We rent robot cells to factories by the month, and each arm meets a new operator several times a year.
We need a floor-mounted four-axis SCARA robot arm for pick and place, insertion and screwdriving.

1. Reach 700 mm, payload 12 kg, vertical stroke 200 mm.
2. Swing: shoulder at least 240°, elbow at least 270°, tool at least 1.5 turns.
3. Speed: 5 m/s at full reach, 1 m/s vertically. Steady tool torque: 5 N m.
4. It must press down with 350 N at full reach. Free play at the tool: under 0.1 mm.
5. Our floor plates have four M12 threads on a 200 mm square and two 8 mm dowels 214 mm apart, all centred on the shoulder axis.
6. Our tools clamp over 25 mm of a round 25 h7 end, with a flat 1.5 mm deep and 13 mm tall, centred 16 mm above the tip. Hoses need a 16 mm passage through it.
7. Our cabinets take 230 V, drive 1.75 kW of motors and give 24 V and 5 V. Their lead ends in a 42-pole size 10B connector.
8. Bring 15 signal cores, two 6 mm air lines and one 4 mm line, at 6 bar, to the outer arm.
9. Running into the end of travel at full speed with 12 kg must not put the arm out of use. Loads must not fall when power fails. A fitter must be able to free a trapped load at the arm with the drives off.
10. Customers' fitters must be able to shorten the swings without dismantling the arm, find zero without measuring equipment, and open the outer arm with all leads connected.
11. Fingers must not reach the drives inside. Cells are fenced and dry.
12. Two people carry it: 50 kg at most.
13. We take 500 a year. Build cost without cabinet: 6,000 euros at most.

# The design

**What 12 kg at 700 mm does to the shoulder**

The payload alone tilts the shoulder bearing with 12 × 9.81 × 0.7 = 82 N m. Links, motors and shaft add an estimated 98, so it carries 180 N m at rest. Lifting payload and shaft, 13.1 kg, at 14 m/s² adds 128 N m. Pressing with 350 N lifts the arm with 245 N m, less its own weight.

Stretched out with 12 kg, the arm has an estimated 12.8 kg m² about the shoulder, rotor included. At 300°/s, or 5.24 rad/s, that is 175 J to stop. Hard rental use makes this a design load.

**Two equal links**

Links of 350 and 350 mm make the reach. Links of 400 and 300 would also do, but with the elbow folded to 150° they leave a dead circle of 205 mm radius, against 181 for equal links.

The elbow motor rides on the outer arm. A belt from the base would take its 1.27 kg off the elbow, but that is only 0.16 kg m² of the 12.8. It isn't worth another belt through the first arm.

**Play decides the gears, cost decides their size**

A planetary gear with 3 arc minutes of play gives 0.6 mm at 700 mm, six times the allowance. I use strain-wave units, 80 to 1, with a crossed roller bearing that also carries the arm. This saves a separate main bearing.

The shoulder needs a size 32 unit, rated 118 N m and 304 at peak. Its bearing may be tilted by 313 N m in work. The elbow's 400 W motor gives 0.75 × 1.27 × 80 = 76 N m, so a smaller unit might do there. The cost aim favours one type bought 1,000 a year, with common seats, stop blocks and caps.

Each arm motor is centred on its gear through an adapter, by three pilots, h6 in H6. The drawn play is 0.005 mm on each radius.

**One shaft that lifts and turns**

A ball screw beside a spline shaft would need a yoke, and would hang the tool off the screw's line. I buy one hollow ball screw spline instead: 25 mm outside, 18 mm bore, 25 mm lead, 480 mm long, with two rotary nuts. The controller turns the screw nut along with the spline nut, or the shaft would climb 25 mm a turn.

The lift motor, 400 W, drives the screw nut by a 1.5 to 1 belt. At 85 % efficiency that is 407 N steady and 1,218 N at peak.

For roll, 200 W gives 0.64 N m. One belt at 3 to 1 would yield under 2 N m. One belt at 10.5 to 1 with a 16-tooth 5M pinion needs a 168-tooth pulley of 267 mm, and the nose is 132 mm wide. Two stages, 3.5 and 3 to 1, give 6 N m at 90 % efficiency. At the 15 N m peak the last belt pulls 15 / 0.0382 = 393 N.

Both motors have 1.3 N m brakes. The hanging load asks 13.1 × 9.81 × 0.025 / 2π = 0.51 N m of the screw nut, where the lift brake holds 1.95. The spline nut takes the same torque in reaction, so roll needs a brake too.

**Stops that survive a run-on**

A rigid stop would pass the 175 J straight into the gear. A 42CrMo4 block is therefore held by two gear screws and meets a polyurethane pad between aluminium shoes, in a window of the arm's hub. The shoulder's pad is 20 × 28 × 73 mm, or 41 cm³, and takes 4.3 J/cm³. The elbow's 64 J go into 18.5 cm³.

A fitter lifts out cap and pack, and screws a further block through the window. The shoulder then ends at 73, 43 or 13° on that side, the elbow at 90, 60 or 30°. An 8 mm gauge pin finds zero at either joint. For roll, a gauge, not in the model yet, is to clamp on the shaft's flat and carry a pin of the same size, 110 mm long, up into a hole reamed in the outer frame. The hole lies 51.5 mm ahead of the shaft's axis, so the pin passes the nut cover by 4 mm.

If the lift brake is released, a full drop brings 13.1 × 9.81 × 0.2 = 26 J. The upper collar then lands on a steel cap over a polyurethane tube, which stands on the screw nut's fixed ring, clear of the spinning nut.

**Castings for 500 a year**

Base, first arm, outer frame and nut support are sand cast in A356. Milling them from solid wastes most of the block, and die-casting tools for parts this size are hard to repay at 500 a year. Each casting has one core, draft, and 2 mm of stock on its main seats.

The first arm is a hollow slab, 60 mm thick and 180 wide, with 6 mm walls and 12 mm webs that the gears bolt to. Its milled underside is the datum for both gear seats, which keeps the axes parallel.

The cover is moulded in PC-ABS, 3 mm thick. Its leaning walls serve as draft. Panels and brackets are laser-cut steel, which needs no tools. The large pulleys are turned from toothed 6061 stock.

**Twelve leads past two joints**

The cabinet's lead enters by the 10B connector on the rear panel. Twelve leads, among them the air lines and an earth, arch from base to head in 1.5 m of 34 mm conduit. Taking them through the joints would need hollow gears, which cost more. The leads are tied at both ends.

In the head each lead has a service loop. The user panel rises 60 mm and slides off the conduit elbow through an open slot, and the cover then lifts along the conduit with everything plugged in. A lithium cell behind the rear panel keeps the encoders' turn counts.

**Order of assembly**

The shoulder drive is built on its neck ring and lowered into the base. Rear panel and first arm follow. The outer arm is built aside, with the belts looped on before the shaft goes through. The screw nut's screws stay loose until the shaft has drawn it into line. The roll belt is tensioned first, then the other two. The outer arm is bolted on, then come stop packs, harness, cover and panel.

**Check against the brief**

The changes called for under 3, 9 and 10 are not yet in the model below, and all hold up its release.

1. Met: 700 mm and 200 mm, with 9 mm of overrun above. The payload is met on condition, for a load centred on the shaft: lifting at 14 m/s² brings the shoulder bearing to 308 of 313 N m. As 98 of that is estimated, the arm must be weighed before 14 m/s² is confirmed. The motor could lift far harder, so the controller must hold that limit, and a lower one while the arm swings hard.
2. Met: 266°, 300° and two turns.
3. Torque met, at 6 N m, but pressing with 350 N takes 350 × 0.025 / 2π = 1.4 of that in one direction. Both at once therefore miss the 5 asked: the belts need over (5 + 1.4) / (0.9 × 0.64) = 11.1 to 1, unless the buyer never combines them. Speeds to be tested: 5.8 m/s and 1.1 m/s need up to 4,670 rpm from motors rated at 3,000, so the supplier must confirm short-time speed.
4. Force met: 407 N steady, and at full reach the shoulder bearing sees at most 245 of its 313 N m. Play to be tested.
5. Met: four 14 mm holes on a 200 mm square and two reamed 8 mm holes 214 mm apart, centred on the axis.
6. Length, flat and bore are met: 31 mm free, 18 mm bore. The spline's grooves run through the clamped end, so it isn't fully round. The buyer must say whether the tools hold on it; if not, the shaft needs a plain end.
7. Met: the motors add up to 1.75 kW, the brakes take 24 V, the encoders 5 V, and the 10B connector has 42 poles.
8. Met: 15 cores, two 6 mm lines and one of 4 mm reach the user panel, with unions rated 10 bar. The conduit's life in twist is to be tested.
9. Run-on to be tested; I estimate 15 kN at the shoulder's pad, from the 175 J alone. A motor that still drives adds up to 304 N m during the squeeze, so pad and bearing must first be recalculated with it. Roll has no hard stop, only the controller's limit. Holding the load is met, with 0.51 of 1.95 N m at the screw nut. Release is missed: the button works only while the cabinet gives 24 V, and the fitter must support the load. A battery must back up the button's feed alone, with 0.6 A for the two brakes; its type, place and charging are to be worked out. Shoulder and elbow have no brakes and coast when torque is cut. Relays must then short all four motors through resistors, so that the arm stops soon and a released load sinks slowly; stopping angle, sinking speed and the hand force that then frees a trapped load are to be worked out. The relays belong in the cabinet, so the buyer must agree to them.
10. Shortening and opening are met, though the swings shorten in coarse steps and the extra block is an accessory. Zero is met for three joints: shoulder and elbow have their gauge pin, and the lift can be set against its stop. Roll alone would have only the shaft's flat to line up by eye, so its gauge comes in the box; the tool must be off to fit it. The frame has the hole, but the gauge itself is still to be drawn; until then roll misses this.
11. Met: a tube lines the cover down to 2 mm above the stop cap and keeps fingers from the belts. If it ended at the cover's top, the 15 mm gap round the shaft could trap a finger under the descending collar. It therefore stands 120 mm above the cover, 1 mm past the collar's highest position, and leaves 2.5 mm round the collar. Hoses leave by its open top. Under the head, the lower collar can still pinch a finger as it rises to its stop, so the fence stays necessary.
12. Met by estimate: about 40 kg.
13. Not costed, so the 6,000 euros aren't shown; suppliers' quotes must settle that before release. The common gear, sand castings, toothed stock and untooled sheet parts serve it.

design.py (build123d, millimetres) builds the pieces and their assembly, and ends with product, the parts list, where each made piece names the folder of its shop programs. Its other words: bodies: what moves as one, the first standing still; joins: how the copies of a body hold; joints: a tree, each at 0 in the pose drawn; stops: copies that meet at the end of a range; couples: gears, screws, belts and cables; cables: drawn only; order: each copy with the way it comes from, and how far; show: about six seconds of the product at work; stands: false if it is held, hung or bolted down; mounted: what a wall, door or bench holds; yearly: how many are made in a year; spec: the ratings, loads, sizes and flows of such a product; drives: what moves each axis; tools: tool points with their payload; unit: two parts of one bought reducer or screw; tolerances: datums, sizes and fits that matter, by piece. Part 1 of 4:

FILE: design.py
"""Four-axis SCARA robot: 700 mm reach, 12 kg, 200 mm stroke. It stands on its foot with both arms stretched along +x."""
import functools
import math
from typing import NamedTuple

from build123d import *


# ---- Skeleton. The base counts heights from the mounting face, the first arm from its middle plane, the head from its underside.
L1, L2 = 350, 350
ARM_Z, HEAD_Z = 382, 428
J1_RANGE = 133
J2_RANGE = 150
J4_RANGE = 360
STOCK = 2  # machining stock on the castings
DRAFT = math.tan(math.radians(1.2))  # the base's foot, rear wall and shoulder lean by this from its parting
SHEET = 1.9  # brackets; bent at a radius of one thickness
EDGE = 0.5  # lead-in on bores and spigots
PITCH = {3: 0.5, 4: 0.7, 5: 0.8, 6: 1, 8: 1.25}
TAP_DRILL = {3: 2.5, 4: 3.3, 5: 4.2, 6: 5}
CLEAR = {3: 3.4, 4: 4.5, 5: 5.5, 6: 6.6, 8: 9}

# ---- Base
FOOT_L = 246
FOOT_H = 22.5
FOOT_R = 20
FOOT_W = 240
BASE_R = 94
BASE_REAR = -175
BASE_REAR_R = 10
BASE_LOW = 4
BASE_BEVEL = 2
BASE_WALL = 7
BASE_SIDE_R, BASE_SIDE_TURN = 1900, 5.3  # the sides leave the front round at this angle and close in on a long arc
CREASE, FACET = (261.5, 0.242), (270.5, 0.202)  # edges of the shoulder's facet: height on the axis, slope
FACET_IN = 2.5
ROOF = [(BASE_REAR, 237), (-170, 243.5), (-15, 270), (96, 292.5)]
NECK_D, NECK_Z = 182, 320

# ---- First arm
ARM_T = 60
ARM_END_R = 110
ARM_CORNER_R = 60
ARM_W = 180
ARM_CROWN, ARM_BEVEL = 4.5, (5.5, 4)

# ---- Second-arm frame and cover
NOSE_X, FRAME_H = 356, 52
FRAME_R_LOW, FRAME_R = (77, 64), (78, 66)  # rear and nose, at the underside and at the rim
ELBOW_RING_D = 150
ELBOW_RING_H = 12.5
LUG_X = 100
REAR_PAD_X = -81.5
LUG_W, REAR_PAD_W = 24, 14
LIP_Z, COVER_WALL = 57, 3
COVER_R = (71.5, 57)  # rear and nose, above the lip
COVER_LEAN = (math.tan(math.radians(4.2)), math.tan(math.radians(2.7)))
COVER_H, COVER_BEVEL = 305, 6.5
COVER_TOP = dict(high=COVER_H, brow=(146, 20), hollow=(187.5, 246, 50), slope=0.163)  # corners of the side view, with their radii
COVER_CREASE = dict(high=299, brow=(143.5, 13), hollow=(177.5, 236, 56), slope=0.2)
BOSS_D = 83.5
BOSS_TOP_D = 80
BOSS_Z = 260
BOSS_STEP_Z = 251
BOSS_BEVEL = (3.5, 6)
LABEL_AT = (175, 134.5)
LABEL_SIZE = (188, 73)
LABEL_DEPTH = 0.6
NUT_COVER = [(43.5, 0), (43.3, -5), (37, -9.5), (36, -11.5), (34, -44), (30.5, -47)]
NUT_COVER_WALL = 2.5
NUT_COVER_BORE = 52  # round the stop sleeve
INDEX_RIB_H = 4
INDEX_RIB_W = 2.6
INDEX_RIB_R = 28.2  # the collar's buffer passes inside it
INDEX_RIB_ARC = (125, 42)  # start and sweep


def ring(count, d, start=0, x=0):
    return polar(d, [start + 360 * k / count for k in range(count)], x)


def polar(d, angles, x=0):
    return [(x + d / 2 * math.cos(math.radians(a)), d / 2 * math.sin(math.radians(a))) for a in angles]


def both(points):
    """The points and their twins across y = 0."""
    return [(x, side * y) for x, y in points for side in (1, -1)]


# ---- Arm joints: one size 32 strain-wave unit at each; heights count from its flange's seat toward its output
GEAR_RATIO = 80
GEAR_D = 138
GEAR_FLANGE = 12
GEAR_BODY_D = 110
GEAR_L = 47
GEAR_PILOT_D = 100
GEAR_PILOT_L = 6
PILOT_PLAY = 0.005  # on the radius of each of the three pilots that centre a motor on its gear: h6 in H6
GEAR_ROOM_D = 140
GEAR_TEETH_D = 81.3
OUTPUT_D = 90
OUTPUT_PILOT_D = 50
OUTPUT_PILOT_L = 5
OUTPUT_WASHER = 1.6
GEAR_PCD = 125
GEAR_BOLTS, OUTPUT_BOLTS = ring(12, GEAR_PCD), ring(8, 68, 22.5)
CUP_END = 32
WAVE_TOP = 8
WAVE_HUB = -12
ARM_WEB = 12
J1_SEAT, J2_SEAT = ARM_Z - ARM_WEB / 2 - GEAR_L, ARM_Z + ARM_WEB / 2 + GEAR_L - HEAD_Z
ADAPTER_D = 128
ADAPTER_T = 9
ADAPTER_TIP = -GEAR_PILOT_L - 0.5
ADAPTER_BOLTS = both(polar(116, (45, 75, 105, 135)))
SEAL_CORD = 2
SEAL_GROOVE = 2.65
SEAL_DEPTH = 1.5
SEAL_AT = -9.5
FACE_SEAL_D, BORE_SEAL_D = 103, GEAR_PILOT_D - 2 * SEAL_DEPTH
END_WASHER_D, END_WASHER_T = 26, 5
MOTOR_SEAL_CORD, MOTOR_SEAL_OVER = 1.5, 3  # the O-ring on a motor's face: its cord, and its bore over the pilot
MOTOR_SEAL_GROOVE = (2, 1.15)  # width and depth

# ---- Stops of both arm joints
# A steel block stands under two of the gear's screws. At either end of the range its post meets a buffer pack, a curved pad between two
# shoes, which lies in a window of the arm's hub. Stretched out at full speed with 12 kg, J1 brings 175 J and J2 64 J, rotors included.
# The pads take that with 4.3 and 3.5 J/cm3, under 30 % of squeeze and 15 kN. With the weight's moment the gear's bearing then carries
# 19.5 of its static 25 kN, and the two screws bear 21 kN. J2 is at rest by 158 degrees; the nut cover would meet the first arm at 159.
# To shorten a range, the user lifts out cap and pack, turns the window over two other gear screws, and fits a further stop block under
# them. Its post meets the same pack: J1 then ends at 73, 43 or 13 degrees on that side, J2 at 90, 60 or 30
STOP_R = (55.5, 69.5)
STOP_FOOT_H = 11
STOP_POST = (7, 33.5)  # degrees to each side, and height
STOP_AT = 15  # the post stands midway between its two screws
STOP_OVERRUN = 0.5
PACK_ROOM_R = (55, 83)
PACK_CORNER_R = 6.5
PACK_LEDGE = 3
PACK_PLAY = 0.1  # at each end
SHOE_X = (56, 82)
SHOE_T = 10
SHOE_BEVEL = 5.5
SHOE_L = 53.5
PAD_R = (57.5, 77.5)  # polyurethane of 60 Shore D
PAD_H = 28


class Servo(NamedTuple):
    """AC servo with the usual square flange."""
    size: float
    length: float
    flange: float
    pilot: float
    pcd: float
    screw: int
    shaft: float
    shaft_l: float
    key: tuple = ()  # DIN 6885 width, length and depth in the shaft; without it, two flats


J1_MOTOR = Servo(80, 125, 10, 70, 90, 6, 19, 35, (6, 14, 3.5))
J2_MOTOR = Servo(60, 115, 7, 50, 70, 5, 14, 30, (5, 16, 3))
J3_MOTOR = Servo(60, 150, 7, 50, 70, 5, 14, 30)
J4_MOTOR = Servo(60, 125, 7, 50, 70, 5, 14, 30)
PILOT_L = 3
SHOULDER_L = 3.5
ENCODER_L = 20
SHAFT_FLAT = 0.5
SOCKET_Y = 11
SOCKET_H = 6
SOCKET_BACK = 12
PLUG_H = 12
POWER_PLUG, ENCODER_PLUG = 15, 12

# ---- Inside of the base
BASE_FLOOR = 11
BASE_BACK = -161
FLOOR_HOLE_D = 140
FLOOR_EARTH = (-100, -56)
NECK_BORE = 150
NECK_SPIGOT = 10
NECK_RING_H = 17
GUARD_D = 148
GUARD_H = 30
NECK_PCD = 165
NECK_BOLTS = ring(8, NECK_PCD, 22.5)
NECK_DOWEL = (-NECK_PCD / 2, 0)
FOOT_BOLTS, FOOT_DOWELS = both([(-100, 100), (100, 100)]), both([(0, 107)])  # four M12 on a 200 square, two 8 mm dowels
SPOT_D, SPOT_Z = 26, 18.5  # spot faces for their washers, ISO 7089
BOTTOM_D = 170
BOTTOM_SUNK = 4.5
BOTTOM_SCREWS = ring(6, 155, 30)

# ---- The rear panel and its fittings, seen from behind: across, then height
PANEL_X = -170
PANEL_T = 2.66
PANEL_W = 116
PANEL_LOW = 22
PANEL_HIGH = 231
PANEL_R = 6
WINDOW_W = 92
WINDOW_LOW = 34
WINDOW_HIGH = 219
PANEL_SCREWS = [(u, 30.5 + 64 * k) for u in (-52.5, 52.5) for k in range(4)]
PLUG_Z, PLUG_FLANGE = 86, 7.5
PLUG_CUTOUT = (35, 64)  # heavy-duty connector, size 10B
PLUG_SCREWS = [(u, PLUG_Z + v) for v in (-41.5, 41.5) for u in (-16, 16)]
ELBOW_OUT = 30.5
ELBOW_Z = 175
ELBOW_MOUTH_Z = 232
ELBOW_R = 21
ELBOW_BORE = 35
ELBOW_OPENING, ELBOW_SCREWS = (158, 206), [(u, v) for v in (147, 213) for u in (-16, 16)]
MOUTH_D, CONDUIT_D = 44, 34
REAR_AIR_6 = [(-35, 153.5), (35, 153.5)]
REAR_AIR_4 = (-35, 206)
REAR_DSUB = (35, 194)
DSUB_CUTOUT, DSUB_SHELL, DSUB_PITCH = (29, 11.5), (27.5, 10.7), 33.3  # D-sub, size A, to IEC 60807-3

# ---- Harness bracket, battery and board in the base
CLINCH_HOLE = 5.4
STANDOFF_HOLE = {3: 4.2, 4: 7.1}
BOARD_STAND = 8
BOARD_T = 1.6
SHELF_Z = 37.5
SHELF_L = 92
SHELF_W = 80
SHELF_TAB = 53
SHELF_POST = 140
BATTERY_BOARD = (62, 50)
BATTERY_BOARD_AT = (54, -13)
BOARD_MARGIN = 4
BATTERY_D = 14.5  # AA lithium cell
BATTERY_L = 50.5
BATTERY_AT = (54, 26)
TIE_W = 3.6
TIE_T = 1.2
HARNESS_D = 26
HARNESS_TIE_Z = 130
SHELF_EARTH = (-28, 100)

# ---- Inside of the first arm
ARM_WALL = 6
CORE_X = (40, 288)
HUB_D = 160
POCKET_D = 147
BOLT_WELL_D = 100
SEAT_D = 92
GEAR_SEAT_D = 142
CORE_WINDOW_D = 112
CAP_D = 132
CAP_T = 3.04
CAP_PLAY = 0.3
PACK_H = ARM_T - PACK_LEDGE - CAP_T
CAP_SCREWS = ring(4, 122, 45)
HUB_CAP_R = (70, 87, 20)  # toward the arm's middle, toward its end, and at the corners
HUB_CAP_SCREWS = both(polar(122, [45]) + polar(144, [120]))
ORIGIN_PIN = 8  # a gauge pin through the first arm enters the neck ring at J1 = 0, and the head's lug at J2 = 0
J1_ORIGIN, J2_ORIGIN = (NECK_PCD / 2, 0), (93, 0)


# ---- Belt drives
class Belt(NamedTuple):
    """HTD belt from a small pulley at x = 0 to a large one further along x."""
    pitch: float
    teeth: int
    width: float
    small: int
    large: int
    z: float

    def radius(self, teeth):
        return teeth * self.pitch / (2 * math.pi)

    @property
    def span(self):
        free, step = self.pitch * (self.teeth - (self.small + self.large) / 2), self.radius(self.large - self.small)
        return (free + math.sqrt(free ** 2 - 8 * step ** 2)) / 4


class Toothing(NamedTuple):
    """The HTD form of one pitch: the belt's back and land from its pitch line; then depth, radius and blend of tooth and groove."""
    back: float
    land: float
    tooth: tuple
    groove: tuple


# At the drives' peaks these belts pull 199, 393 and 125 N; in steady work they bear 260, 450 and 135
LIFT_BELT = Belt(5, 116, 15, 24, 36, 90)
ROLL_BELT = Belt(5, 80, 25, 16, 48, 48)
IDLER_BELT = Belt(3, 167, 15, 24, 84, 71.5)
HTD = {5: Toothing(1.17, 0.57, (2.06, 1.49, 0.43), (2.16, 1.56, 0.48)), 3: Toothing(0.8, 0.38, (1.17, 0.87, 0.26), (1.28, 0.91, 0.3))}
J3_X, IDLER_X = L2 - LIFT_BELT.span, L2 - ROLL_BELT.span
J4_X = IDLER_X - IDLER_BELT.span
J3_FACE, J4_FACE = 115, 95
PULLEY_FLANGE, PULLEY_HUB = 1.5, 8

# ---- Inside of the head
FRAME_WALL = 6
DECK_Z = 21
NOSE_Z = 12
RAIL_Y = 46
RAIL_W = 14
RAIL_X = (40, 262)
RAIL_CUT = 19.05
RAIL_CUT_X = (35, 251)
NOSE_START = 296
NOSE_SEAT_R = 57
DECK_SEAT_D = 131
DECK_EARTHS = [(33, 63), *both([(45, 61)])]  # for the leads from the base, to the harness anchor and to the user panel
J2_FACE = DECK_Z + ADAPTER_T
PLATE_T = 6.35
PLATE_X = (-32, 36)
PLATE_W = 108
PLATE_SLOTS = (2, 26)
SLOT_TRAVEL = 4
STAND_T = 12.7
STAND_X = (-5, 48)
STAND_LUG = (39, 9)
STAND_FEET = (5, 39)
STAND_RIM = (13, 21)
CARRIER = (40, 108, 10)  # the flange, which lies on the rails; the barrel hangs between them
CARRIER_D = 38
CARRIER_H = 20
CARRIER_BOLTS = both([(-10.5, RAIL_Y), (10.5, RAIL_Y)])
# Two tension screws in the carrier's edge push against a rib across the frame, and so tighten the roll belt
JACK_Y = 30
JACK_OUT = 8
JACK_X = IDLER_X + CARRIER[0] / 2 + JACK_OUT + 2.8  # the rib's face, at their heads
JACK_RIB = (9, 31)  # thickness and height
JACK_CUT = (9.525, 72, 16)  # the cut that faces it: width, length and floor
BEARING_BORE = 12  # 6001
BEARING_D = 28
BEARING_W = 8
IDLER_SHOULDER_D = 16
IDLER_COLLAR = 22
IDLER_TOP = 69
IDLER_KEY = (4, 40, 2.5)
IDLER_Z = DECK_Z + CARRIER[2] - CARRIER_H

# ---- Ball screw spline shaft
SHAFT_D = 25
SHAFT_BORE = 18
SHAFT_L = 480
SHAFT_TIP = 321
LEAD = 25
GROOVES = [120 * k + side * 15 for k in range(3) for side in (1, -1)]

# ---- Its two rotary nuts, at their catalogue sizes, and the upper one's support
NUT_RING_D = 56
NUT_RING_L = 25
NUT_FLANGE_D = 72
NUT_FLANGE_T = 6
NUT_BODY_D = 46
NUT_SEAT_D = 43.5
NUT_NOSE_D = 37
NUT_BOLTS = ring(6, 64, 30)
PULLEY_BOLTS = ring(4, 36, 45)
PULLEY_WEB = 8
PULLEY_BORE = 27
SPLINE_NUT, SCREW_NUT = (-40, 27), (87, 142)  # lower and upper end
SUPPORT_H = 109
SUPPORT_TOP = 10
SUPPORT_FOOT = (56, 10)
SUPPORT_R = 48
SUPPORT_ROOM_R = 43.5  # room and window are left as cast, 3 clear of the roll belt
SUPPORT_WINDOW = 83
SUPPORT_JAMBS = both([(-21.5, 42.5)])
SUPPORT_BORE = NUT_RING_D + 0.6  # the screw nut floats in it, and is screwed down where the shaft puts it
SUPPORT_PCD = 103
SUPPORT_BOLTS = both(polar(SUPPORT_PCD, (35, 110)))
SUPPORT_DOWELS = both(polar(SUPPORT_PCD, [72]))
SUPPORT_SLOT = (5.3, 5)  # length and width: the second dowel stands in a slot that points at the first
POSTS = both([(-48, 24)])
POST_L = 95
SUPPORT_Z = NOSE_Z + SUPPORT_H

# ---- Stop collars, and the fixing of the nut cover
COLLAR_D = 50
COLLAR_T = 15
BUFFER_T = 5
BUFFER_BORE = 25.5
COLLAR_SLIT = 1.5
CLAMP_Y = 18.5
CLAMP_SEAT = 7.5
LOW_COLLAR_Z, HIGH_COLLAR_Z = 367, 783  # the faces that carry the buffers
SHAFT_CLIP = (23.9, 1.3)  # DIN 471, 25 x 1.2: groove diameter and width; it backs the upper collar, on which the load would fall
SLEEVE_Z = NUT_COVER[-1][1]  # J3's upper stop: a steel sleeve on the spline nut's end, flush with the nut cover
SLEEVE_SKIRT = 8
# J3's lower stop: a steel cap on a polyurethane tube, which stands on the screw nut's fixed ring. A drop through the whole stroke with
# 12 kg brings 26 J; the tube gives 3.5 mm at 12 kN, and the cap stands 5 over the nut
LIFT_BUFFER = (56, 4.5, 20)  # diameter, wall and length; 60 Shore D
STOP_CAP_D = 62
STOP_CAP_T = 3
STOP_CAP_SKIRT = 6
LIFT_BUFFER_Z = SUPPORT_Z + NUT_FLANGE_T
STOP_CAP_Z = LIFT_BUFFER_Z + LIFT_BUFFER[2] + STOP_CAP_T
J3_RANGE = (HEAD_Z + STOP_CAP_Z - HIGH_COLLAR_Z + BUFFER_T, HEAD_Z + SLEEVE_Z - LOW_COLLAR_Z - BUFFER_T)
NUT_COVER_SCREWS = ring(3, 79, 60)
NUT_COVER_SEAT = 3
NUT_COVER_NOTCHES = ring(3, 98, 60)
NOTCH_R = 12.8

# ---- The cover's top and its fittings
BOSS_BORE = 58.1
BOSS_COLLAR = 9
TONGUE_H = 4
REAR_SCREW_Z = 227
# Lines the boss from the stop cap up past the upper collar's highest position, and keeps fingers from the belts and from under the collar
GUARD_TUBE, GUARD_TUBE_Z, GUARD_TUBE_L = (58, 1.5), 152, 228
USER_Z = 300  # the user panel, sunk in the cover's top
USER_X = (-40, 114)
USER_W = 76
USER_LEDGE = 10
USER_STAY_SCREWS = [(x, y) for y in (33, -33) for x in (10, -10)]
USER_FRONT_SCREWS = both([(102, 33)])
ELBOW_SLOT = 36.4  # the panel lifts by 60 and slides off the elbow; the cover then lifts along the conduit with all leads plugged in
TOP_ELBOW_X = -8.5
TOP_BEND = (-44, 297.5)
TOP_BEND_R = 35.5
TOP_BORE = 28
TOP_MOUTH_X = -79.5
TOP_DSUB = (28, 0)
TOP_AIR_6 = both([(55, 13)])
TOP_AIR_4 = (92, 17)
BUTTON_AT = (86, -8)
USER_EARTH = (72, 20)
STUD_HOLE, STUD_L = 4, 10  # for the flush earth studs

# ---- Stays, bracket and board under the cover
STAY_Y = 43
STAY_W = 42
STAY_FOOT = 63
STAY_FLANGE = 27.5
BRAKE_BOARD, BRAKE_BOARD_Z = (40, 56), 200
BRACKET_W = 40
BRACKET_TOE = -36
BRACKET_SCREWS = both([(-43, 14)])
BRACKET_STAND = 8
HEAD_TIE = -60
ANCHOR_W = 46  # the harness anchor; its sizes count from the elbow's axis at the user panel's underside
ANCHOR_X = 27
ANCHOR_L = 78
ANCHOR_TIES = (-54, -70)
ANCHOR_EARTH = (13, -24)


# ================================================================ Features that many pieces share
UP = (Align.CENTER, Align.CENTER, Align.MIN)
DOWN = (Align.CENTER, Align.CENTER, Align.MAX)


def half_section(points):
    """A sketch to revolve about z, from (radius, height) corners."""
    return Face(Wire.make_polygon([(r, 0, z) for r, z in points]))


def turned(points):
    return Solid.revolve(half_section(points), 360, Axis.Z)


def broken(corners):
    """A turned profile; a third number chamfers that corner."""
    points = []
    for before, (r, z, *size), after in zip(corners[-1:] + corners, corners, corners[1:] + corners[:1]):
        for other in (before, after) if size else ():
            share = size[0] / math.dist((r, z), other[:2])
            points.append((r + (other[0] - r) * share, z + (other[1] - z) * share))
        points += [] if size else [(r, z)]
    return points


def sleeve(bore, d, z0, z1, edge=0.3):
    return broken([(bore / 2, z0, edge), (d / 2, z0, edge), (d / 2, z1, edge), (bore / 2, z1, edge)])


class Holes(NamedTuple):
    """Like holes in one face. kind: drill, ream, bore or tap; sink: a counterbore's diameter and depth, or a countersink's diameter."""
    name: str
    face: Plane
    points: list
    kind: str
    d: float
    depth: float
    through: bool = True
    sink: tuple = ()

    @property
    def places(self):
        return [self.face.location * Pos(*p) for p in self.points]

    @property
    def drill(self):
        return TAP_DRILL[self.d] if self.kind == "tap" else self.d - 0.2 * (self.kind == "ream")

    @property
    def drill_depth(self):
        return self.depth + (0 if self.through else 2.5 * PITCH[self.d] if self.kind == "tap" else 1)


def from_above(name, z, points, *how, **more):
    return Holes(name, Plane.XY.offset(z), points, *how, **more)


def from_below(name, z, points, *how, **more):
    return Holes(name, Plane((0, 0, z), x_dir=(1, 0, 0), z_dir=(0, 0, -1)), [(x, -y) for x, y in points], *how, **more)


def drill(*groups):
    """Cuts the holes in the part that is being built."""
    for h in groups:
        r, depth = h.d / 2, h.depth + 0.01 * h.through
        mouth = [(r, 0.01)] if not h.sink else [(h.sink[0] / 2, 0.01), (h.sink[0] / 2, 0),
                                                (r, r - h.sink[0] / 2)] if len(h.sink) == 1 else [
            (h.sink[0] / 2, 0.01), (h.sink[0] / 2, -h.sink[1]), (r, -h.sink[1])]
        floor = [(0, -depth)] if h.through else [(h.drill / 2, -depth)] * (h.drill < h.d) + [(h.drill / 2, -h.drill_depth),
                (0, -h.drill_depth - 0.3 * h.drill)]
        tool = turned([(0, 0.01), *mouth, (r, -depth), *floor])
        add([tool.moved(place) for place in h.places], mode=Mode.SUBTRACT)


def outline(corners):
    """A flat outline from (x, y) corners; a third number rounds that corner."""
    face = Face(Wire.make_polygon([(*c[:2], 0) for c in corners]))
    for c in corners:
        if len(c) > 2:
            face = face.fillet_2d(c[2], [face.vertices().sort_by_distance((*c[:2], 0))[0]])
    return face if face.normal_at().Z > 0 else -face


def oblong(x0, x1, y0, y1, r):
    return outline([(x0, y0, r), (x1, y0, r), (x1, y1, r), (x0, y1, r)])


def slot(length, width):
    """A round-ended outline, long along x."""
    a, r = (length - width) / 2, width / 2
    return Face(Wire([Edge.make_line((-a, -r), (a, -r)), Edge.make_three_point_arc((a, -r), (a + r, 0), (a, r)),
                      Edge.make_line((a, r), (-a, r)), Edge.make_three_point_arc((-a, r), (-a - r, 0), (-a, -r))]))


def sector(radii, turn, short=0.0):
    """A piece of a ring, so many degrees to each side of +x, with each end drawn in by short."""
    inner, outer = [polar(2 * r, [side * (turn - math.degrees(math.asin(short / r))) for side in (-1, 0, 1)]) for r in radii]
    return Face(Wire([Edge.make_line(inner[0], outer[0]), Edge.make_three_point_arc(*outer),
                      Edge.make_line(outer[2], inner[2]), Edge.make_three_point_arc(*inner[::-1])]))


def folded(corners):
    """The section of a bent strip in the xz plane, from the corners of its middle line."""
    with BuildSketch(Plane.XZ) as section:
        with BuildLine():
            FilletPolyline(*corners, radius=1.5 * SHEET)
        trace(line_width=SHEET)
    return section.sketch


def keyway(width, reach, z0, z1):
    """A slot through a hub, toward +x."""
    return Solid.make_box(reach, width, z1 - z0, Plane((0, -width / 2, z0)))


def key_seat(d, key, z):
    """The seat of a round-ended key in a shaft's +x side, about the height z."""
    width, length, depth = key
    with BuildPart() as seat:
        with BuildSketch(Plane.YZ.offset(d / 2 - depth)), Locations((0, z)):
            SlotOverall(length, width, rotation=90)
        extrude(amount=width)
    return seat.part


# ================================================================ Outer bodies
def base_plan(inset=0.0, rear=BASE_REAR):
    """The base seen from above, drawn in by inset."""
    turn = math.radians(BASE_SIDE_TURN)
    out = Vector(-math.sin(turn), math.cos(turn))
    start, centre, radius = out * (BASE_R - inset), out * (BASE_R - BASE_SIDE_R), BASE_SIDE_R - inset
    side = [(x, centre.Y + math.sqrt(radius ** 2 - (x - centre.X) ** 2)) for x in (start.X, rear / 2, rear)]
    with BuildSketch() as plan:
        with BuildLine():
            ThreePointArc((start.X, -start.Y), (BASE_R - inset, 0), side[0])
            ThreePointArc(*side)
            Line(side[2], (rear, -side[2][1]))
            ThreePointArc(*[(x, -y) for x, y in side[::-1]])
        make_face()
        fillet(plan.vertices().group_by(Axis.X)[0], max(BASE_REAR_R - inset, 4))
    return plan.face()


def sloped(face, height, slope):
    """The outline of a plan, lifted onto a plane that rises along x."""
    post = Solid.extrude(face, (0, 0, 2 * NECK_Z))
    return post.split(Plane((0, 0, height), z_dir=(-slope, 0, 1)), Keep.BOTTOM).faces().sort_by(Axis.Z)[-1].outer_wire()


def under_roof(drop=0.0):
    """All that lies under the base's shoulder, which falls to both sides by the draft."""
    line = [(x, z - drop) for x, z in ROOF]
    with BuildSketch(Plane.XZ) as side:
        with BuildLine():
            top = ThreePointArc(*line[1:])
            TangentArc(line[1], (line[0][0] - 0.2, line[0][1]), tangent=-(top % 0))
            Polyline((line[0][0] - 0.2, line[0][1]), (line[0][0] - 0.2, -10), (line[3][0], -10), line[3])
        make_face()
    return Solid.extrude(side.sketch.face(), (0, FOOT_W / 2, -FOOT_W / 2 * DRAFT)) + Solid.extrude(side.sketch.face(),
            (0, -FOOT_W / 2, -FOOT_W / 2 * DRAFT))


def drafted_box(x0, x1, z0, z1, half=FOOT_W / 2 + 1):
    """A box of these sizes at y = 0 that narrows to both sides by the draft."""
    return Solid.make_loft([Wire.make_polygon([(x0 + g, y, z0 + g), (x1 - g, y, z0 + g), (x1 - g, y, z1 - g), (x0 + g, y, z1 - g)])
                            for y, g in ((-half, half * DRAFT), (0, 0), (half, half * DRAFT))], ruled=True)


def foot_blend():
    """Carries the cove round the foot's rear corner and down its rear face, on the side of +y."""
    side = base_plan().outer_wire().edges().sort_by(Axis.Y)[-1]
    root = side.split(Plane.YZ.offset(-FOOT_L / 2), Keep.TOP).vertices().sort_by(Axis.X)[0]
    along = side.tangent_at(Vector(root))
    wall = Plane(Vector(root), x_dir=along * along.X / abs(along.X), z_dir=Vector(-along.Y, along.X) * along.X / abs(along.X))
    return Solid.make_loft([(wall.offset(out) * outline([(x, -z0), (14, -z0 - out / 10), (14, -z1), (x, -z1, r)])).outer_wire()
                            for out, x, z0, z1, r in ((-0.3, -3.5, 8, FOOT_H + 4.6, 8), (1.6, -0.6, 8.4, FOOT_H + 0.2, 5),
                                                      (5, 3.5, 9, FOOT_H - 3.2, 2))], ruled=True)


@functools.cache
def base_body():
    """Foot, body, faceted shoulder and neck, parted at y = 0, with stock under the foot and on the neck."""
    clear, lean = BASE_REAR - 3, FOOT_W / 2 * DRAFT
    above_bench, casting = drafted_box(BASE_REAR, FOOT_L, BASE_LOW, 2 * NECK_Z), drafted_box(-FOOT_L, FOOT_L, -STOCK - lean,
            NECK_Z + 2 * STOCK)
    facet = Solid.make_loft([base_plan(-5, clear).outer_wire(),
                             sloped(base_plan(-FACET_IN / 2, clear), *[1.5 * a - 0.5 * b for a, b in zip(CREASE, FACET)]),
                             sloped(base_plan(FACET_IN, clear), *FACET),
                             sloped(base_plan(FACET_IN + 2, clear), FACET[0] + 2.2, FACET[1] - 0.016),
                             sloped(base_plan(FACET_IN + 12, clear), FACET[0] + 6, FACET[1] - 0.024)], ruled=True)
    roof = under_roof()
    with BuildPart() as foot:
        with BuildSketch(Plane.XY.offset(-3 * STOCK)) as plan:
            corner = FOOT_L / 2 - lean
            Polygon((FOOT_L / 2, 0), (corner, FOOT_W / 2), (-corner, FOOT_W / 2), (-FOOT_L / 2, 0), align=None)
            fillet(plan.vertices().group_by(Axis.Y)[-1], FOOT_R)
        extrude(amount=FOOT_H + 4 * STOCK)
        split(bisect_by=Plane((0, 0, FOOT_H), z_dir=(0, DRAFT, 1)), keep=Keep.BOTTOM)
        fillet(foot.faces().sort_by(Axis.Z)[-1].edges().filter_by(lambda e: e.center().Y > 1), 2.5)
        mirror(about=Plane.XZ)
    cove = Solid.make_loft([sloped(base_plan(-out), z, 0) for out, z in ((6, FOOT_H - 4), (1.6, FOOT_H + 0.2), (-0.3, FOOT_H + 4.6))],
                           ruled=True)
    blend = foot_blend()
    with BuildPart() as body:
        extrude(base_plan(0, BASE_REAR - 0.1), NECK_Z, dir=(0, 0, 1))
        add(above_bench, mode=Mode.INTERSECT)
        chamfer([e for face in body.faces().sort_by(Axis.Z)[:2] for e in face.edges() if abs(e.center().Y) > 1], BASE_BEVEL)
        add(facet, mode=Mode.INTERSECT)
        add(roof, mode=Mode.INTERSECT)
        add(foot.part)
        add([cove.split(Plane.YZ.offset(-FOOT_L / 2 + 5)), blend, blend.mirror(Plane.XZ)])
        with Locations((0, 0, NECK_Z + 3 * STOCK)):
            Cylinder(NECK_D / 2, NECK_Z / 3, align=DOWN)
        add(casting, mode=Mode.INTERSECT)
    return body.part


def arm_section(reach, wall):
    """Half the first arm's section, from its middle out to the crowned side."""
    r, h = reach - wall, ARM_T / 2 - wall
    with BuildSketch(Plane.XZ) as half:
        with BuildLine():
            edge, top = (r - ARM_CROWN, h - ARM_BEVEL[1]), (r - ARM_CROWN - ARM_BEVEL[0], h)
            Polyline(edge, top, (0, h), (0, -h), (top[0], -h), (edge[0], -edge[1]))
            ThreePointArc((edge[0], -edge[1]), (r, 0), edge)
        make_face()
    return half.sketch.face()


@functools.cache
def arm_body(wall=0.0):
    """A crowned slab whose ends are arcs about the two axes, blended into the straight sides."""
    y = ARM_W / 2 - ARM_CORNER_R
    x = math.sqrt((ARM_END_R - ARM_CORNER_R) ** 2 - y ** 2)
    turn = math.degrees(math.atan2(y, x))
    tip = Solid.revolve(arm_section(ARM_END_R, wall), 2 * turn, Axis.Z).moved(Rot(0, 0, -turn))
    corner = Solid.revolve(arm_section(ARM_CORNER_R, wall), 90 - turn, Axis.Z)
    side = Solid.extrude(arm_section(ARM_W / 2, wall), (0, L1 + 2 * x, 0))
    with BuildPart() as body:
        for end in (Location((L1, 0, 0)), Rot(0, 0, 180)):
            add([tip.moved(end), corner.moved(end * Location((x, y, 0), turn)), corner.moved(end * Location((x, -y, 0), -90)),
                 side.moved(end * Location((x, 0, 0), 90))])
    return body.part


def head_plan(rear_r, nose_r, z):
    """The head seen from above: two rounds and their tangents."""
    s = (rear_r - nose_r) / NOSE_X
    c = math.sqrt(1 - s * s)
    a, b = (rear_r * s, rear_r * c), (NOSE_X + nose_r * s, nose_r * c)
    return Face(Wire([Edge.make_three_point_arc((*a, z), (-rear_r, 0, z), (a[0], -a[1], z)),
                      Edge.make_line((a[0], -a[1], z), (b[0], -b[1], z)),
                      Edge.make_three_point_arc((b[0], -b[1], z), (NOSE_X + nose_r, 0, z), (*b, z)), Edge.make_line((*b, z), (*a, z))]))


def head_loft(*levels):
    return Solid.make_loft([head_plan(*level).outer_wire() for level in levels], ruled=True)


def drafted(sketch, z0, z1, degrees=2):
    """A boss or pocket that narrows from z0 to z1."""
    return Solid.extrude_taper(sketch.face().moved(Pos(0, 0, z0)), (0, 0, z1 - z0), degrees)


@functools.cache
def frame_body(top=FRAME_H):
    """The second arm's tub with its elbow ring, the lug for the origin pin, and the rear pad."""
    rim = [low + (high - low) * top / FRAME_H for low, high in zip(FRAME_R_LOW, FRAME_R)]
    with BuildPart() as body:
        add(head_loft((*FRAME_R_LOW, 0), (*rim, top)))
        revolve(half_section([(0, 0), (ELBOW_RING_D / 2 + 1.5, 0), (ELBOW_RING_D / 2 + 0.3, -2), (ELBOW_RING_D / 2, -ELBOW_RING_H),
                              (0, -ELBOW_RING_H)]))
        for z, grow in ((0, 0.4), (-ELBOW_RING_H, 0)):
            with BuildSketch(Plane.XY.offset(z)), Locations((LUG_X - 20, 0)):
                RectangleRounded(40 + 2 * grow, LUG_W + 2 * grow, 2 + grow)
        loft()
        for z, grow in ((top, 0), (0, -1)):
            with BuildSketch(Plane.XY.offset(z)), Locations((REAR_PAD_X + 5, 0)):
                Rectangle(10 + 2 * grow, REAR_PAD_W + 2 * grow)
        loft()
    return body.part


def cover_radii(z, wall=0.0):
    return [r - lean * (z - LIP_Z) - wall for r, lean in zip(COVER_R, COVER_LEAN)]


def cover_side(x, z, wall=0.0):
    """Half the cover's width."""
    rear, nose = cover_radii(z, wall)
    return rear + (nose - rear) * x / NOSE_X


def cover_line(line, sunk=0.0):
    """A line of the cover's side view, sunk square to itself: rear, start, middle and end of the brow and of the hollow, nose."""
    (brow_x, brow_r), (low_x, low_z, low_r) = line["brow"], line["hollow"]
    steep, gentle = math.atan2(line["high"] - low_z, low_x - brow_x), math.atan(line["slope"])
    a = (brow_x - brow_r * math.tan(steep / 2), line["high"] - brow_r)
    run = low_r * math.tan((steep - gentle) / 2)
    b = (low_x + run * math.cos(gentle) + low_r * math.sin(gentle), low_z - run * math.sin(gentle) + low_r * math.cos(gentle))
    points = [(0, line["high"] - sunk)]
    points += [(a[0] + (brow_r - sunk) * math.sin(t), a[1] + (brow_r - sunk) * math.cos(t)) for t in (0, steep / 2, steep)]
    points += [(b[0] - (low_r + sunk) * math.sin(t), b[1] - (low_r + sunk) * math.cos(t)) for t in (steep, (steep + gentle) / 2, gentle)]
    return points + [(NOSE_X, points[-1][1] - (NOSE_X - points[-1][0]) * line["slope"])]


def cover_rim(line, sunk, inset):
    """That line in space, from the rear's middle along the side at +y to the nose's middle."""
    flat = cover_line(line, sunk)
    nose_r = cover_radii(flat[-1][1], inset)[1] / (1 - line["slope"] * COVER_LEAN[1])
    return [Vector(-cover_radii(flat[0][1], inset)[0], 0, flat[0][1]), *[Vector(x, cover_side(x, z, inset), z) for x, z in flat],
            Vector(NOSE_X + nose_r, 0, flat[-1][1] - nose_r * line["slope"])]


def rim_wire(p, flat=False):
    q = [Vector(v.X, -v.Y, v.Z) for v in p]
    bend = (lambda a, _, b: Edge.make_line(a, b)) if flat else Edge.make_three_point_arc
    side = lambda s: [Edge.make_line(s[0], s[1]), bend(*s[1:4]), Edge.make_line(s[3], s[4]), bend(*s[4:7]), Edge.make_line(s[6], s[7])]
    return Wire([Edge.make_three_point_arc(q[1], p[0], p[1]), *side(p[1:9]), Edge.make_three_point_arc(p[8], p[9], q[8]), *side(q[8:0:-1])])


@functools.cache
def cover_body(wall=0.0, low=LIP_Z - 1):
    """The cover above its lip: leaning walls, the stepped top, a bevel that widens to the nose, and the boss. With wall: the room
    inside."""
    crease, edge = cover_rim(COVER_CREASE, 0.35 * wall, wall), cover_rim(COVER_TOP, wall, COVER_BEVEL + 0.65 * wall)
    under, over = [a + (a - b) * 0.25 for a, b in zip(crease, edge)], [b + (b - a) * 0.25 for a, b in zip(crease, edge)]
    skirt = [Vector(v.X + 40 * (k == 9) - 40 * (k == 0), v.Y + 40 * (0 < k < 9), 0) for k, v in enumerate(under)]
    bevel = Solid.make_loft([rim_wire(skirt, True), rim_wire(under), rim_wire(over),
                             rim_wire([Vector(v.X, v.Y, COVER_H + 20) for v in over], True)], ruled=True)
    top, far = cover_line(COVER_TOP, wall), NOSE_X + 100
    with BuildPart() as body:
        add(head_loft((*cover_radii(low, wall), low), (*cover_radii(COVER_H + 10, wall), COVER_H + 10)))
        with BuildSketch(Plane.XZ):
            with BuildLine():
                Polyline(top[6], (far, top[7][1] - 100 * COVER_TOP["slope"]), (far, 0), (-100, 0), (-100, top[0][1]), top[1])
                ThreePointArc(*top[1:4])
                Line(*top[3:5])
                ThreePointArc(*top[4:7])
            make_face()
        extrude(amount=100, both=True, mode=Mode.INTERSECT)
        add(bevel, mode=Mode.INTERSECT)
        r, z = BOSS_TOP_D / 2 - wall, BOSS_Z - wall
        add(turned([(0, 200), (BOSS_D / 2 - wall, 200), *[(r + 0.6, BOSS_STEP_Z), (r + 0.1, BOSS_STEP_Z)] * (not wall),
                    (r, BOSS_Z - BOSS_BEVEL[1] - 0.3 * wall),
                    (r - BOSS_BEVEL[0] + 0.4 * wall, z), (0, z)]).moved(Pos(L2, 0, 0)))
    return body.part


# ================================================================ Base
REAR = Plane((PANEL_X, 0, 0), x_dir=(0, -1, 0), z_dir=(-1, 0, 0))
BASE_HOLES = [
    from_below("mounting holes", 0, FOOT_BOLTS, "drill", 14, FOOT_H),
    from_below("dowel holes", 0, FOOT_DOWELS, "ream", 8, FOOT_H),
    from_below("bottom plate", BOTTOM_SUNK, BOTTOM_SCREWS, "tap", 4, BASE_FLOOR - BOTTOM_SUNK),
    from_above("neck ring", NECK_Z, NECK_BOLTS, "tap", 6, 16, through=False),
    Holes("rear panel", REAR, PANEL_SCREWS, "tap", 4, BASE_BACK - PANEL_X),
    from_below("earth screw", 0, [FLOOR_EARTH], "tap", 4, BASE_FLOOR),
    from_above("neck ring's dowel", NECK_Z, [NECK_DOWEL], "ream", 5, 8, through=False),
    from_above("spot faces", FOOT_H, FOOT_BOLTS, "drill", SPOT_D, FOOT_H - SPOT_Z)]


def panel_outline():
    return oblong(-PANEL_W / 2, PANEL_W / 2, PANEL_LOW, PANEL_HIGH, PANEL_R)


def cored_opening(width, low, high, r):
    """An opening in the rear wall, with draft on its short sides."""
    side, lean = width / 2, width / 2 * DRAFT
    return outline([(0, low - lean), (side, low, r), (side, high, r), (0, high + lean), (-side, high, r), (-side, low, r)])


@functools.cache
def base_core(prints=30):
    """The hollow of the base, with its ways out through floor, neck and rear window, and the recess for the panel."""
    neck, roof, plan = NECK_BORE / 2 - STOCK, under_roof(BASE_WALL + 1), base_plan(BASE_WALL + 1, BASE_BACK)
    window, recess = cored_opening(WINDOW_W, WINDOW_LOW, WINDOW_HIGH, 10), cored_opening(PANEL_W + 2, PANEL_LOW - 1, PANEL_HIGH + 1,
            PANEL_R + 1)
    ends = drafted_box(BASE_REAR - prints + 2, FOOT_L, 2 - prints, NECK_Z + prints - 2)
    with BuildPart() as core:
        extrude(plan.moved(Pos(0, 0, BASE_FLOOR)), NECK_Z, dir=(0, 0, 1))
        fillet(core.faces().sort_by(Axis.Z)[0].edges(), 3)
        add(roof, mode=Mode.INTERSECT)
        revolve(half_section([(0, -prints), (FLOOR_HOLE_D / 2, -prints), (FLOOR_HOLE_D / 2, 40), (NECK_D / 2 - 8, 220),
                              (NECK_D / 2 - 8, NECK_Z - 42),
                              (neck, NECK_Z - 26), (neck, NECK_Z + prints), (0, NECK_Z + prints)]))
        extrude(REAR.offset(PANEL_X - BASE_BACK - 2) * window, prints)
        extrude(REAR * recess, prints + 10)
        add(ends, mode=Mode.INTERSECT)
    return core.part


@functools.cache
def make_base():
    body, core = base_body(), base_core()
    with BuildPart() as base:
        add(body)
        add(core, mode=Mode.SUBTRACT)
        split(bisect_by=Plane.XY, keep=Keep.TOP)
        split(bisect_by=Plane.XY.offset(NECK_Z), keep=Keep.BOTTOM)
        Cylinder(BOTTOM_D / 2 + 0.5, BOTTOM_SUNK, align=UP, mode=Mode.SUBTRACT)
        bore, low = NECK_BORE / 2, NECK_Z - NECK_SPIGOT - 2
        revolve(half_section([(0, low), (bore, low), (bore, NECK_Z - EDGE), (bore + EDGE, NECK_Z), (0, NECK_Z)]), mode=Mode.SUBTRACT)
        drill(*BASE_HOLES)
    return base.part


def make_bottom_plate():
    with BuildPart() as plate:
        Cylinder(BOTTOM_D / 2, SHEET, align=UP)
        with Locations(*BOTTOM_SCREWS):
            Hole(CLEAR[4] / 2)
    return plate.part


def dsub_screws(at, turn=0):
    return [(at[0] + x, at[1] + y) for x, y in polar(DSUB_PITCH, (turn + 90, turn + 270))]


def holed_sketch(face, windows, rounds):
    """A sheet's outline less its windows and its round holes, given as (points, diameter)."""
    return Face(face.outer_wire(),
                [w.outer_wire() for w in windows] + [Wire.make_circle(d / 2, Plane((*p, 0))) for points, d in rounds for p in points])


def dsub_cutout(at):
    """For the rear shell, with a notch for a jack post at each end."""
    with BuildSketch() as window, Locations(at):
        RectangleRounded(*DSUB_CUTOUT[::-1], 2)
        SlotCenterToCenter(DSUB_PITCH, 3.2, rotation=90)
    return window.face()


def rear_panel_blank():
    w, h = PLUG_CUTOUT
    windows = [oblong(-w / 2, w / 2, PLUG_Z - h / 2, PLUG_Z + h / 2, 2), oblong(-ELBOW_BORE / 2, ELBOW_BORE / 2, *ELBOW_OPENING, 12),
               dsub_cutout(REAR_DSUB)]
    return holed_sketch(panel_outline(), windows,
                        [(PANEL_SCREWS + ELBOW_SCREWS + PLUG_SCREWS[:2], CLEAR[4]), (PLUG_SCREWS[2:], CLINCH_HOLE), (REAR_AIR_6, 14.3),
                         ([REAR_AIR_4], 12.3)])


def make_rear_panel():
    blank = rear_panel_blank()
    with BuildPart() as panel:
        extrude(blank, PANEL_T)
    return panel.part


def board_holes(size, at=(0, 0)):
    return [(at[0] + i * (size[0] / 2 - BOARD_MARGIN), at[1] + j * (size[1] / 2 - BOARD_MARGIN)) for i in (-1, 1) for j in (-1, 1)]


# The base bracket: a tab on the panel, a shelf for board and battery, and a post for the harness; x = 0 is the panel's inside
SHELF_LINE = [(SHEET / 2, SHELF_TAB), (SHEET / 2, SHELF_Z), (SHELF_L, SHELF_Z), (SHELF_L, SHELF_POST)]
SHELF_TOP = SHELF_Z + SHEET / 2
SHELF_FRONT = Plane((SHELF_L - SHEET / 2, 0, 0), x_dir=(0, -1, 0), z_dir=(-1, 0, 0))
SHELF_HOLES = [
    Holes("clinch nuts", Plane.YZ.offset(SHEET), PLUG_SCREWS[:2], "drill", CLINCH_HOLE, SHEET),
    from_above("board standoffs", SHELF_TOP, board_holes(BATTERY_BOARD, BATTERY_BOARD_AT), "drill", STANDOFF_HOLE[3], SHEET),
    from_above("battery tie", SHELF_TOP, [(BATTERY_AT[0], BATTERY_AT[1] + s * (BATTERY_D + TIE_T) / 2) for s in (-1, 1)], "drill", 5,
               SHEET),
    Holes("harness tie", SHELF_FRONT, [(s * (HARNESS_D + TIE_T) / 2, HARNESS_TIE_Z) for s in (-1, 1)], "drill", 5, SHEET),
    Holes("earth nut", SHELF_FRONT, [SHELF_EARTH], "drill", CLINCH_HOLE, SHEET)]


def bent_piece(line, width, holes):
    section = folded(line)
    with BuildPart() as piece:
        extrude(section, width / 2, both=True)
        drill(*holes)
    return piece.part


def make_base_bracket():
    return bent_piece(SHELF_LINE, SHELF_W, SHELF_HOLES)


def bare_board(size):
    with BuildPart() as board:
        Box(*size, BOARD_T, align=UP)
        with Locations(*board_holes(size)):
            Hole(1.6)
    return board.part


def make_battery_board():
    return bare_board(BATTERY_BOARD)


# ================================================================ Arm joints
NECK_SEAT = J1_SEAT - NECK_Z
NECK_RING = broken([(GEAR_PILOT_D / 2, -NECK_SPIGOT, 1), (NECK_BORE / 2 - 0.05, -NECK_SPIGOT, EDGE), (NECK_BORE / 2 - 0.05, 0),
                    (NECK_D / 2, 0, EDGE), (NECK_D / 2, NECK_RING_H, 1),
                    (GUARD_D / 2, NECK_RING_H), (GUARD_D / 2, GUARD_H, 1), (GEAR_ROOM_D / 2, GUARD_H, EDGE), (GEAR_ROOM_D / 2, NECK_SEAT),
                    (GEAR_PILOT_D / 2, NECK_SEAT, EDGE)])
NECK_HOLES = [
    from_above("to the base", NECK_RING_H, NECK_BOLTS, "drill", CLEAR[6], NECK_RING_H, sink=(11, 6.5)),
    from_above("gear", NECK_SEAT, GEAR_BOLTS, "tap", 6, NECK_SEAT + NECK_SPIGOT),
    from_above("adapter", NECK_SEAT, ADAPTER_BOLTS, "tap", 5, NECK_SEAT + NECK_SPIGOT),
    from_above("dowel", NECK_RING_H, [NECK_DOWEL], "ream", 5, NECK_RING_H),
    from_above("origin pin", NECK_RING_H, [J1_ORIGIN], "ream", ORIGIN_PIN, NECK_RING_H)]


def lathe_piece(profile, *holes):
    with BuildPart() as piece:
        revolve(half_section(profile))
        drill(*holes)
    return piece.part


def make_neck_ring():
    return lathe_piece(NECK_RING, *NECK_HOLES)


def motor_face(motor):
    """Where an arm motor's flange lies under the gear's seat: its shaft ends 1 short of the wave generator's face."""
    return WAVE_TOP - 1 - motor.shaft_l


def motor_bolts(motor):
    return ring(4, motor.pcd, 45)


def adapter_profile(motor):
    top, spigot = ADAPTER_TIP - motor_face(motor), GEAR_PILOT_D / 2 - PILOT_PLAY
    return broken([(motor.pilot / 2, 0, EDGE), (ADAPTER_D / 2, 0, EDGE), (ADAPTER_D / 2, ADAPTER_T, EDGE), (spigot, ADAPTER_T),
                   (spigot, top, EDGE), (motor.pilot / 2, top, EDGE)])


def adapter_groove(motor):
    """O-ring groove: root diameter, from, to."""
    return BORE_SEAL_D, SEAL_AT - motor_face(motor) - SEAL_GROOVE / 2, SEAL_AT - motor_face(motor) + SEAL_GROOVE / 2


def motor_seal_ring(motor):
    """The middle diameter of the O-ring that keeps the grease from passing the motor's pilot."""
    return motor.pilot + MOTOR_SEAL_OVER + MOTOR_SEAL_CORD


def adapter_holes(motor):
    holes = [from_below("flange", 0, ADAPTER_BOLTS, "drill", CLEAR[5], ADAPTER_T),
             from_below("motor", 0, motor_bolts(motor), "tap", motor.screw, 2 * motor.screw + 1.5 * (motor.screw - 4.5), through=False)]
    return holes + [from_below("head bracket", 0, BRACKET_SCREWS, "tap", 4, 7.5, through=False)] * (motor == J2_MOTOR)

def adapter(motor):
    (root, low, high), r, (width, depth) = adapter_groove(motor), motor_seal_ring(motor) / 2, MOTOR_SEAL_GROOVE
    with BuildPart() as flange:
        revolve(half_section(adapter_profile(motor)))
        revolve(half_section([(root / 2, low), (root, low), (root, high), (root / 2, high)]), mode=Mode.SUBTRACT)
        revolve(half_section([(r - width / 2, 0), (r + width / 2, 0), (r + width / 2, depth), (r - width / 2, depth)]), mode=Mode.SUBTRACT)
        drill(*adapter_holes(motor))
    return flange.part


def make_j1_adapter():
    return adapter(J1_MOTOR)


def make_j2_adapter():
    return adapter(J2_MOTOR)


def spacer_profile(motor):
    return sleeve(motor.shaft + 0.1, motor.shaft + 5, 0, WAVE_HUB - motor_face(motor) - SHOULDER_L)


def make_j1_spacer():
    return lathe_piece(spacer_profile(J1_MOTOR))


def make_j2_spacer():
    return lathe_piece(spacer_profile(J2_MOTOR))


END_WASHER = broken([(CLEAR[5] / 2, 0), (END_WASHER_D / 2, 0), (END_WASHER_D / 2, END_WASHER_T, EDGE), (CLEAR[5] / 2, END_WASHER_T)])


def make_end_washer():
    return lathe_piece(END_WASHER)


STOP_HOLES = from_above("gear screws", STOP_FOOT_H, polar(GEAR_PCD, (-STOP_AT, STOP_AT)), "drill", CLEAR[6], STOP_FOOT_H, sink=(11, 6.3))


def stop_foot():
    with BuildSketch() as foot:
        SlotArc(Edge.make_three_point_arc(*polar(GEAR_PCD, (-STOP_AT, 0, STOP_AT))), STOP_R[1] - STOP_R[0])
    return foot.face()


def make_stop_block():
    foot, post = stop_foot(), sector(STOP_R, STOP_POST[0])
    with BuildPart() as block:
        extrude(foot, STOP_FOOT_H, dir=(0, 0, 1))
        extrude(post, STOP_POST[1])
        drill(STOP_HOLES)
    return block.part


def pack_turn(reach):
    """Half the angle that a buffer pack fills, so that the post meets it just beyond the joint's range."""
    return 180 - reach - STOP_OVERRUN - STOP_POST[0]


def pack_room(reach, inset=0.0):
    room = sector((PACK_ROOM_R[0] + inset, PACK_ROOM_R[1] - inset), pack_turn(reach), inset - PACK_PLAY)
    return room.fillet_2d(PACK_CORNER_R, room.vertices())


def pack_window(reach):
    """From its ledge up to a lead-in under the cap."""
    room = pack_room(reach)
    with BuildPart() as window:
        extrude(room, PACK_H - EDGE)
        extrude(room.moved(Pos(0, 0, PACK_H - EDGE)), EDGE, taper=-45)
    return window.part


def pad_outline(reach):
    return sector(PAD_R, pack_turn(reach), SHOE_T)


def stop_buffer(reach):
    edge = pad_outline(reach)
    with BuildPart() as pad:
        extrude(edge, PAD_H)
    return pad.part


def make_stop_buffer():
    return stop_buffer(J1_RANGE)


def make_short_stop_buffer():
    return stop_buffer(J2_RANGE)


# A shoe's back, on y = 0, takes the post or rests against the window's end; its bevels clear the window's corners
SHOE = [(SHOE_X[0] + SHOE_BEVEL, 0), (SHOE_X[1] - SHOE_BEVEL, 0), (SHOE_X[1], SHOE_BEVEL), (SHOE_X[1], SHOE_T), (SHOE_X[0], SHOE_T),
        (SHOE_X[0], SHOE_BEVEL)]


def make_buffer_shoe():
    with BuildPart() as shoe:
        with BuildSketch():
            Polygon(*SHOE, align=None)
        extrude(amount=SHOE_L)
    return shoe.part


# ================================================================ First arm
HUBS = [Location(), Location((L1, 0, 0), (0, 180, 0))]  # each with its gear on the side of -z and the arm's end toward -x
HUB_RANGES = (J1_RANGE, J2_RANGE)
PACKS = [hub * Location((0, 0, PACK_LEDGE - ARM_T / 2), 180 + STOP_AT) for hub in HUBS]
# A cap over each hub's screws and buffer pack, and a round one on the core's window
HUB_CAPS, CORE_CAP = [hub * Pos(0, 0, ARM_T / 2) for hub in HUBS], Location((L1 / 2, 0, -ARM_T / 2), (0, 180, 0))
CAPS = [*[(cap, HUB_CAP_SCREWS) for cap in HUB_CAPS], (CORE_CAP, CAP_SCREWS)]
ARM_HOLES = [
    *[Holes("gear output", Plane(hub * Pos(0, 0, ARM_WEB / 2)), OUTPUT_BOLTS, "drill", CLEAR[8], ARM_WEB) for hub in HUBS],
    *[Holes("cap", Plane(cap * Pos(0, 0, -CAP_T)), screws, "tap", 3, 6, through=False) for cap, screws in CAPS],
    from_below("origin pins", -ARM_T / 2, [J1_ORIGIN, (L1 + J2_ORIGIN[0], 0)], "ream", ORIGIN_PIN, ARM_T)]


def hub_cap_outline(grow=0.0):
    side, end, corner = [r + grow for r in HUB_CAP_R]
    with BuildSketch() as cap:
        Rectangle(2 * end, 2 * side, align=(Align.MAX, Align.CENTER))
        Circle(end, mode=Mode.INTERSECT)
        fillet(cap.vertices().filter_by(lambda v: v.X < -1 and abs(v.Y) > 1), corner)
        Circle(side)
    return cap.face()


def cast_pocket(d, corner):
    """From the arm's underside up to the stock on its web."""
    floor, mouth = -ARM_WEB / 2 - STOCK, -ARM_T / 2 - STOCK - 1
    pocket = turned([(0, floor), (d / 2 - 0.8, floor), (d / 2, mouth), (0, mouth)])
    return pocket.fillet(corner, pocket.edges().filter_by(GeomType.CIRCLE).group_by(Axis.Z)[-1])


@functools.cache
def arm_core(prints=25):
    """The hollow between the hubs, with its window in the underside."""
    room = arm_body(ARM_WALL)
    with BuildPart() as core:
        add(room)
        with Locations((sum(CORE_X) / 2, 0, 0)):
            Box(CORE_X[1] - CORE_X[0], ARM_W, ARM_T, mode=Mode.INTERSECT)
        with Locations((0, 0, 0), (L1, 0, 0)):
            Cylinder(HUB_D / 2, ARM_T, mode=Mode.SUBTRACT)
        with Locations(J1_ORIGIN):
            Cylinder(12, ARM_T, mode=Mode.SUBTRACT)
        with Locations((L1 / 2, 0, -ARM_T / 2)):
            Cone(CAP_D / 2 + 6, CAP_D / 2 + 2, 14, align=UP, mode=Mode.SUBTRACT)
        with Locations((L1 / 2, 0, 0)):
            Cone(CORE_WINDOW_D / 2 - 3, CORE_WINDOW_D / 2 - 1, ARM_T / 2 + prints, align=DOWN)
    return core.part


@functools.cache
def arm_pattern():
    """The first arm's outside as cast, parted at its middle plane, with stock on its underside, which is the datum of both seats."""
    body, pockets = arm_body(), [cast_pocket(POCKET_D, 3).moved(hub) for hub in HUBS]
    well = cast_pocket(BOLT_WELL_D, 3).moved(Rot(180, 0, 0))
    with BuildPart() as arm:
        add(body)
        extrude(body.faces().sort_by(Axis.Z)[0], STOCK, taper=10)
        add(pockets + [well.moved(hub) for hub in HUBS], mode=Mode.SUBTRACT)
        with Locations(*HUBS):
            for turn in (0, 180):
                Cone(OUTPUT_PILOT_D / 2 - STOCK - 0.5, OUTPUT_PILOT_D / 2 - STOCK, ARM_WEB, rotation=(turn, 0, 0), align=UP,
                     mode=Mode.SUBTRACT)
    return arm.part


@functools.cache
def make_first_arm():
    pattern, core, bore, web = arm_pattern(), arm_core(), OUTPUT_PILOT_D / 2, ARM_WEB / 2
    seats = turned([(0, -20), (GEAR_SEAT_D / 2, -20), (GEAR_SEAT_D / 2, -web), (bore + EDGE, -web), (bore, EDGE - web), (bore, web),
                    (SEAT_D / 2, web), (SEAT_D / 2, 20), (0, 20)])
    recess = Solid.extrude(hub_cap_outline(CAP_PLAY), (0, 0, -CAP_T))
    windows = [pack_window(reach).moved(pack) for pack, reach in zip(PACKS, HUB_RANGES)]
    with BuildPart() as arm:
        add(pattern)
        add(core, mode=Mode.SUBTRACT)
        split(bisect_by=Plane.XY.offset(-ARM_T / 2), keep=Keep.TOP)
        add([seats.moved(hub) for hub in HUBS], mode=Mode.SUBTRACT)
        add([recess.moved(cap) for cap in HUB_CAPS], mode=Mode.SUBTRACT)
        add(windows, mode=Mode.SUBTRACT)
        with Locations(CORE_CAP):
            Cylinder(CAP_D / 2 + CAP_PLAY, 2 * CAP_T, mode=Mode.SUBTRACT)
        drill(*ARM_HOLES)
    return arm.part


CAP_HOLES, HUB_CAP_HOLES = [from_above("screws", CAP_T, screws, "drill", CLEAR[3], CAP_T, sink=(6.8,)) for screws in (CAP_SCREWS, HUB_CAP_SCREWS)]


def cap_blank():
    return Face(Wire.make_circle(CAP_D / 2))


def flush_cap(blank, holes):
    with BuildPart() as cap:
        extrude(blank, CAP_T)
        drill(holes)
    return cap.part


def make_arm_cap():
    return flush_cap(cap_blank(), CAP_HOLES)


def make_hub_cap():
    return flush_cap(hub_cap_outline(), HUB_CAP_HOLES)


# ================================================================ Second-arm frame and nut support
def shifted(points, x):
    return [(x + u, v) for u, v in points]


STAND_BOLTS = both([(x + foot, RAIL_Y) for x in (J4_X, J3_X) for foot in STAND_FEET])
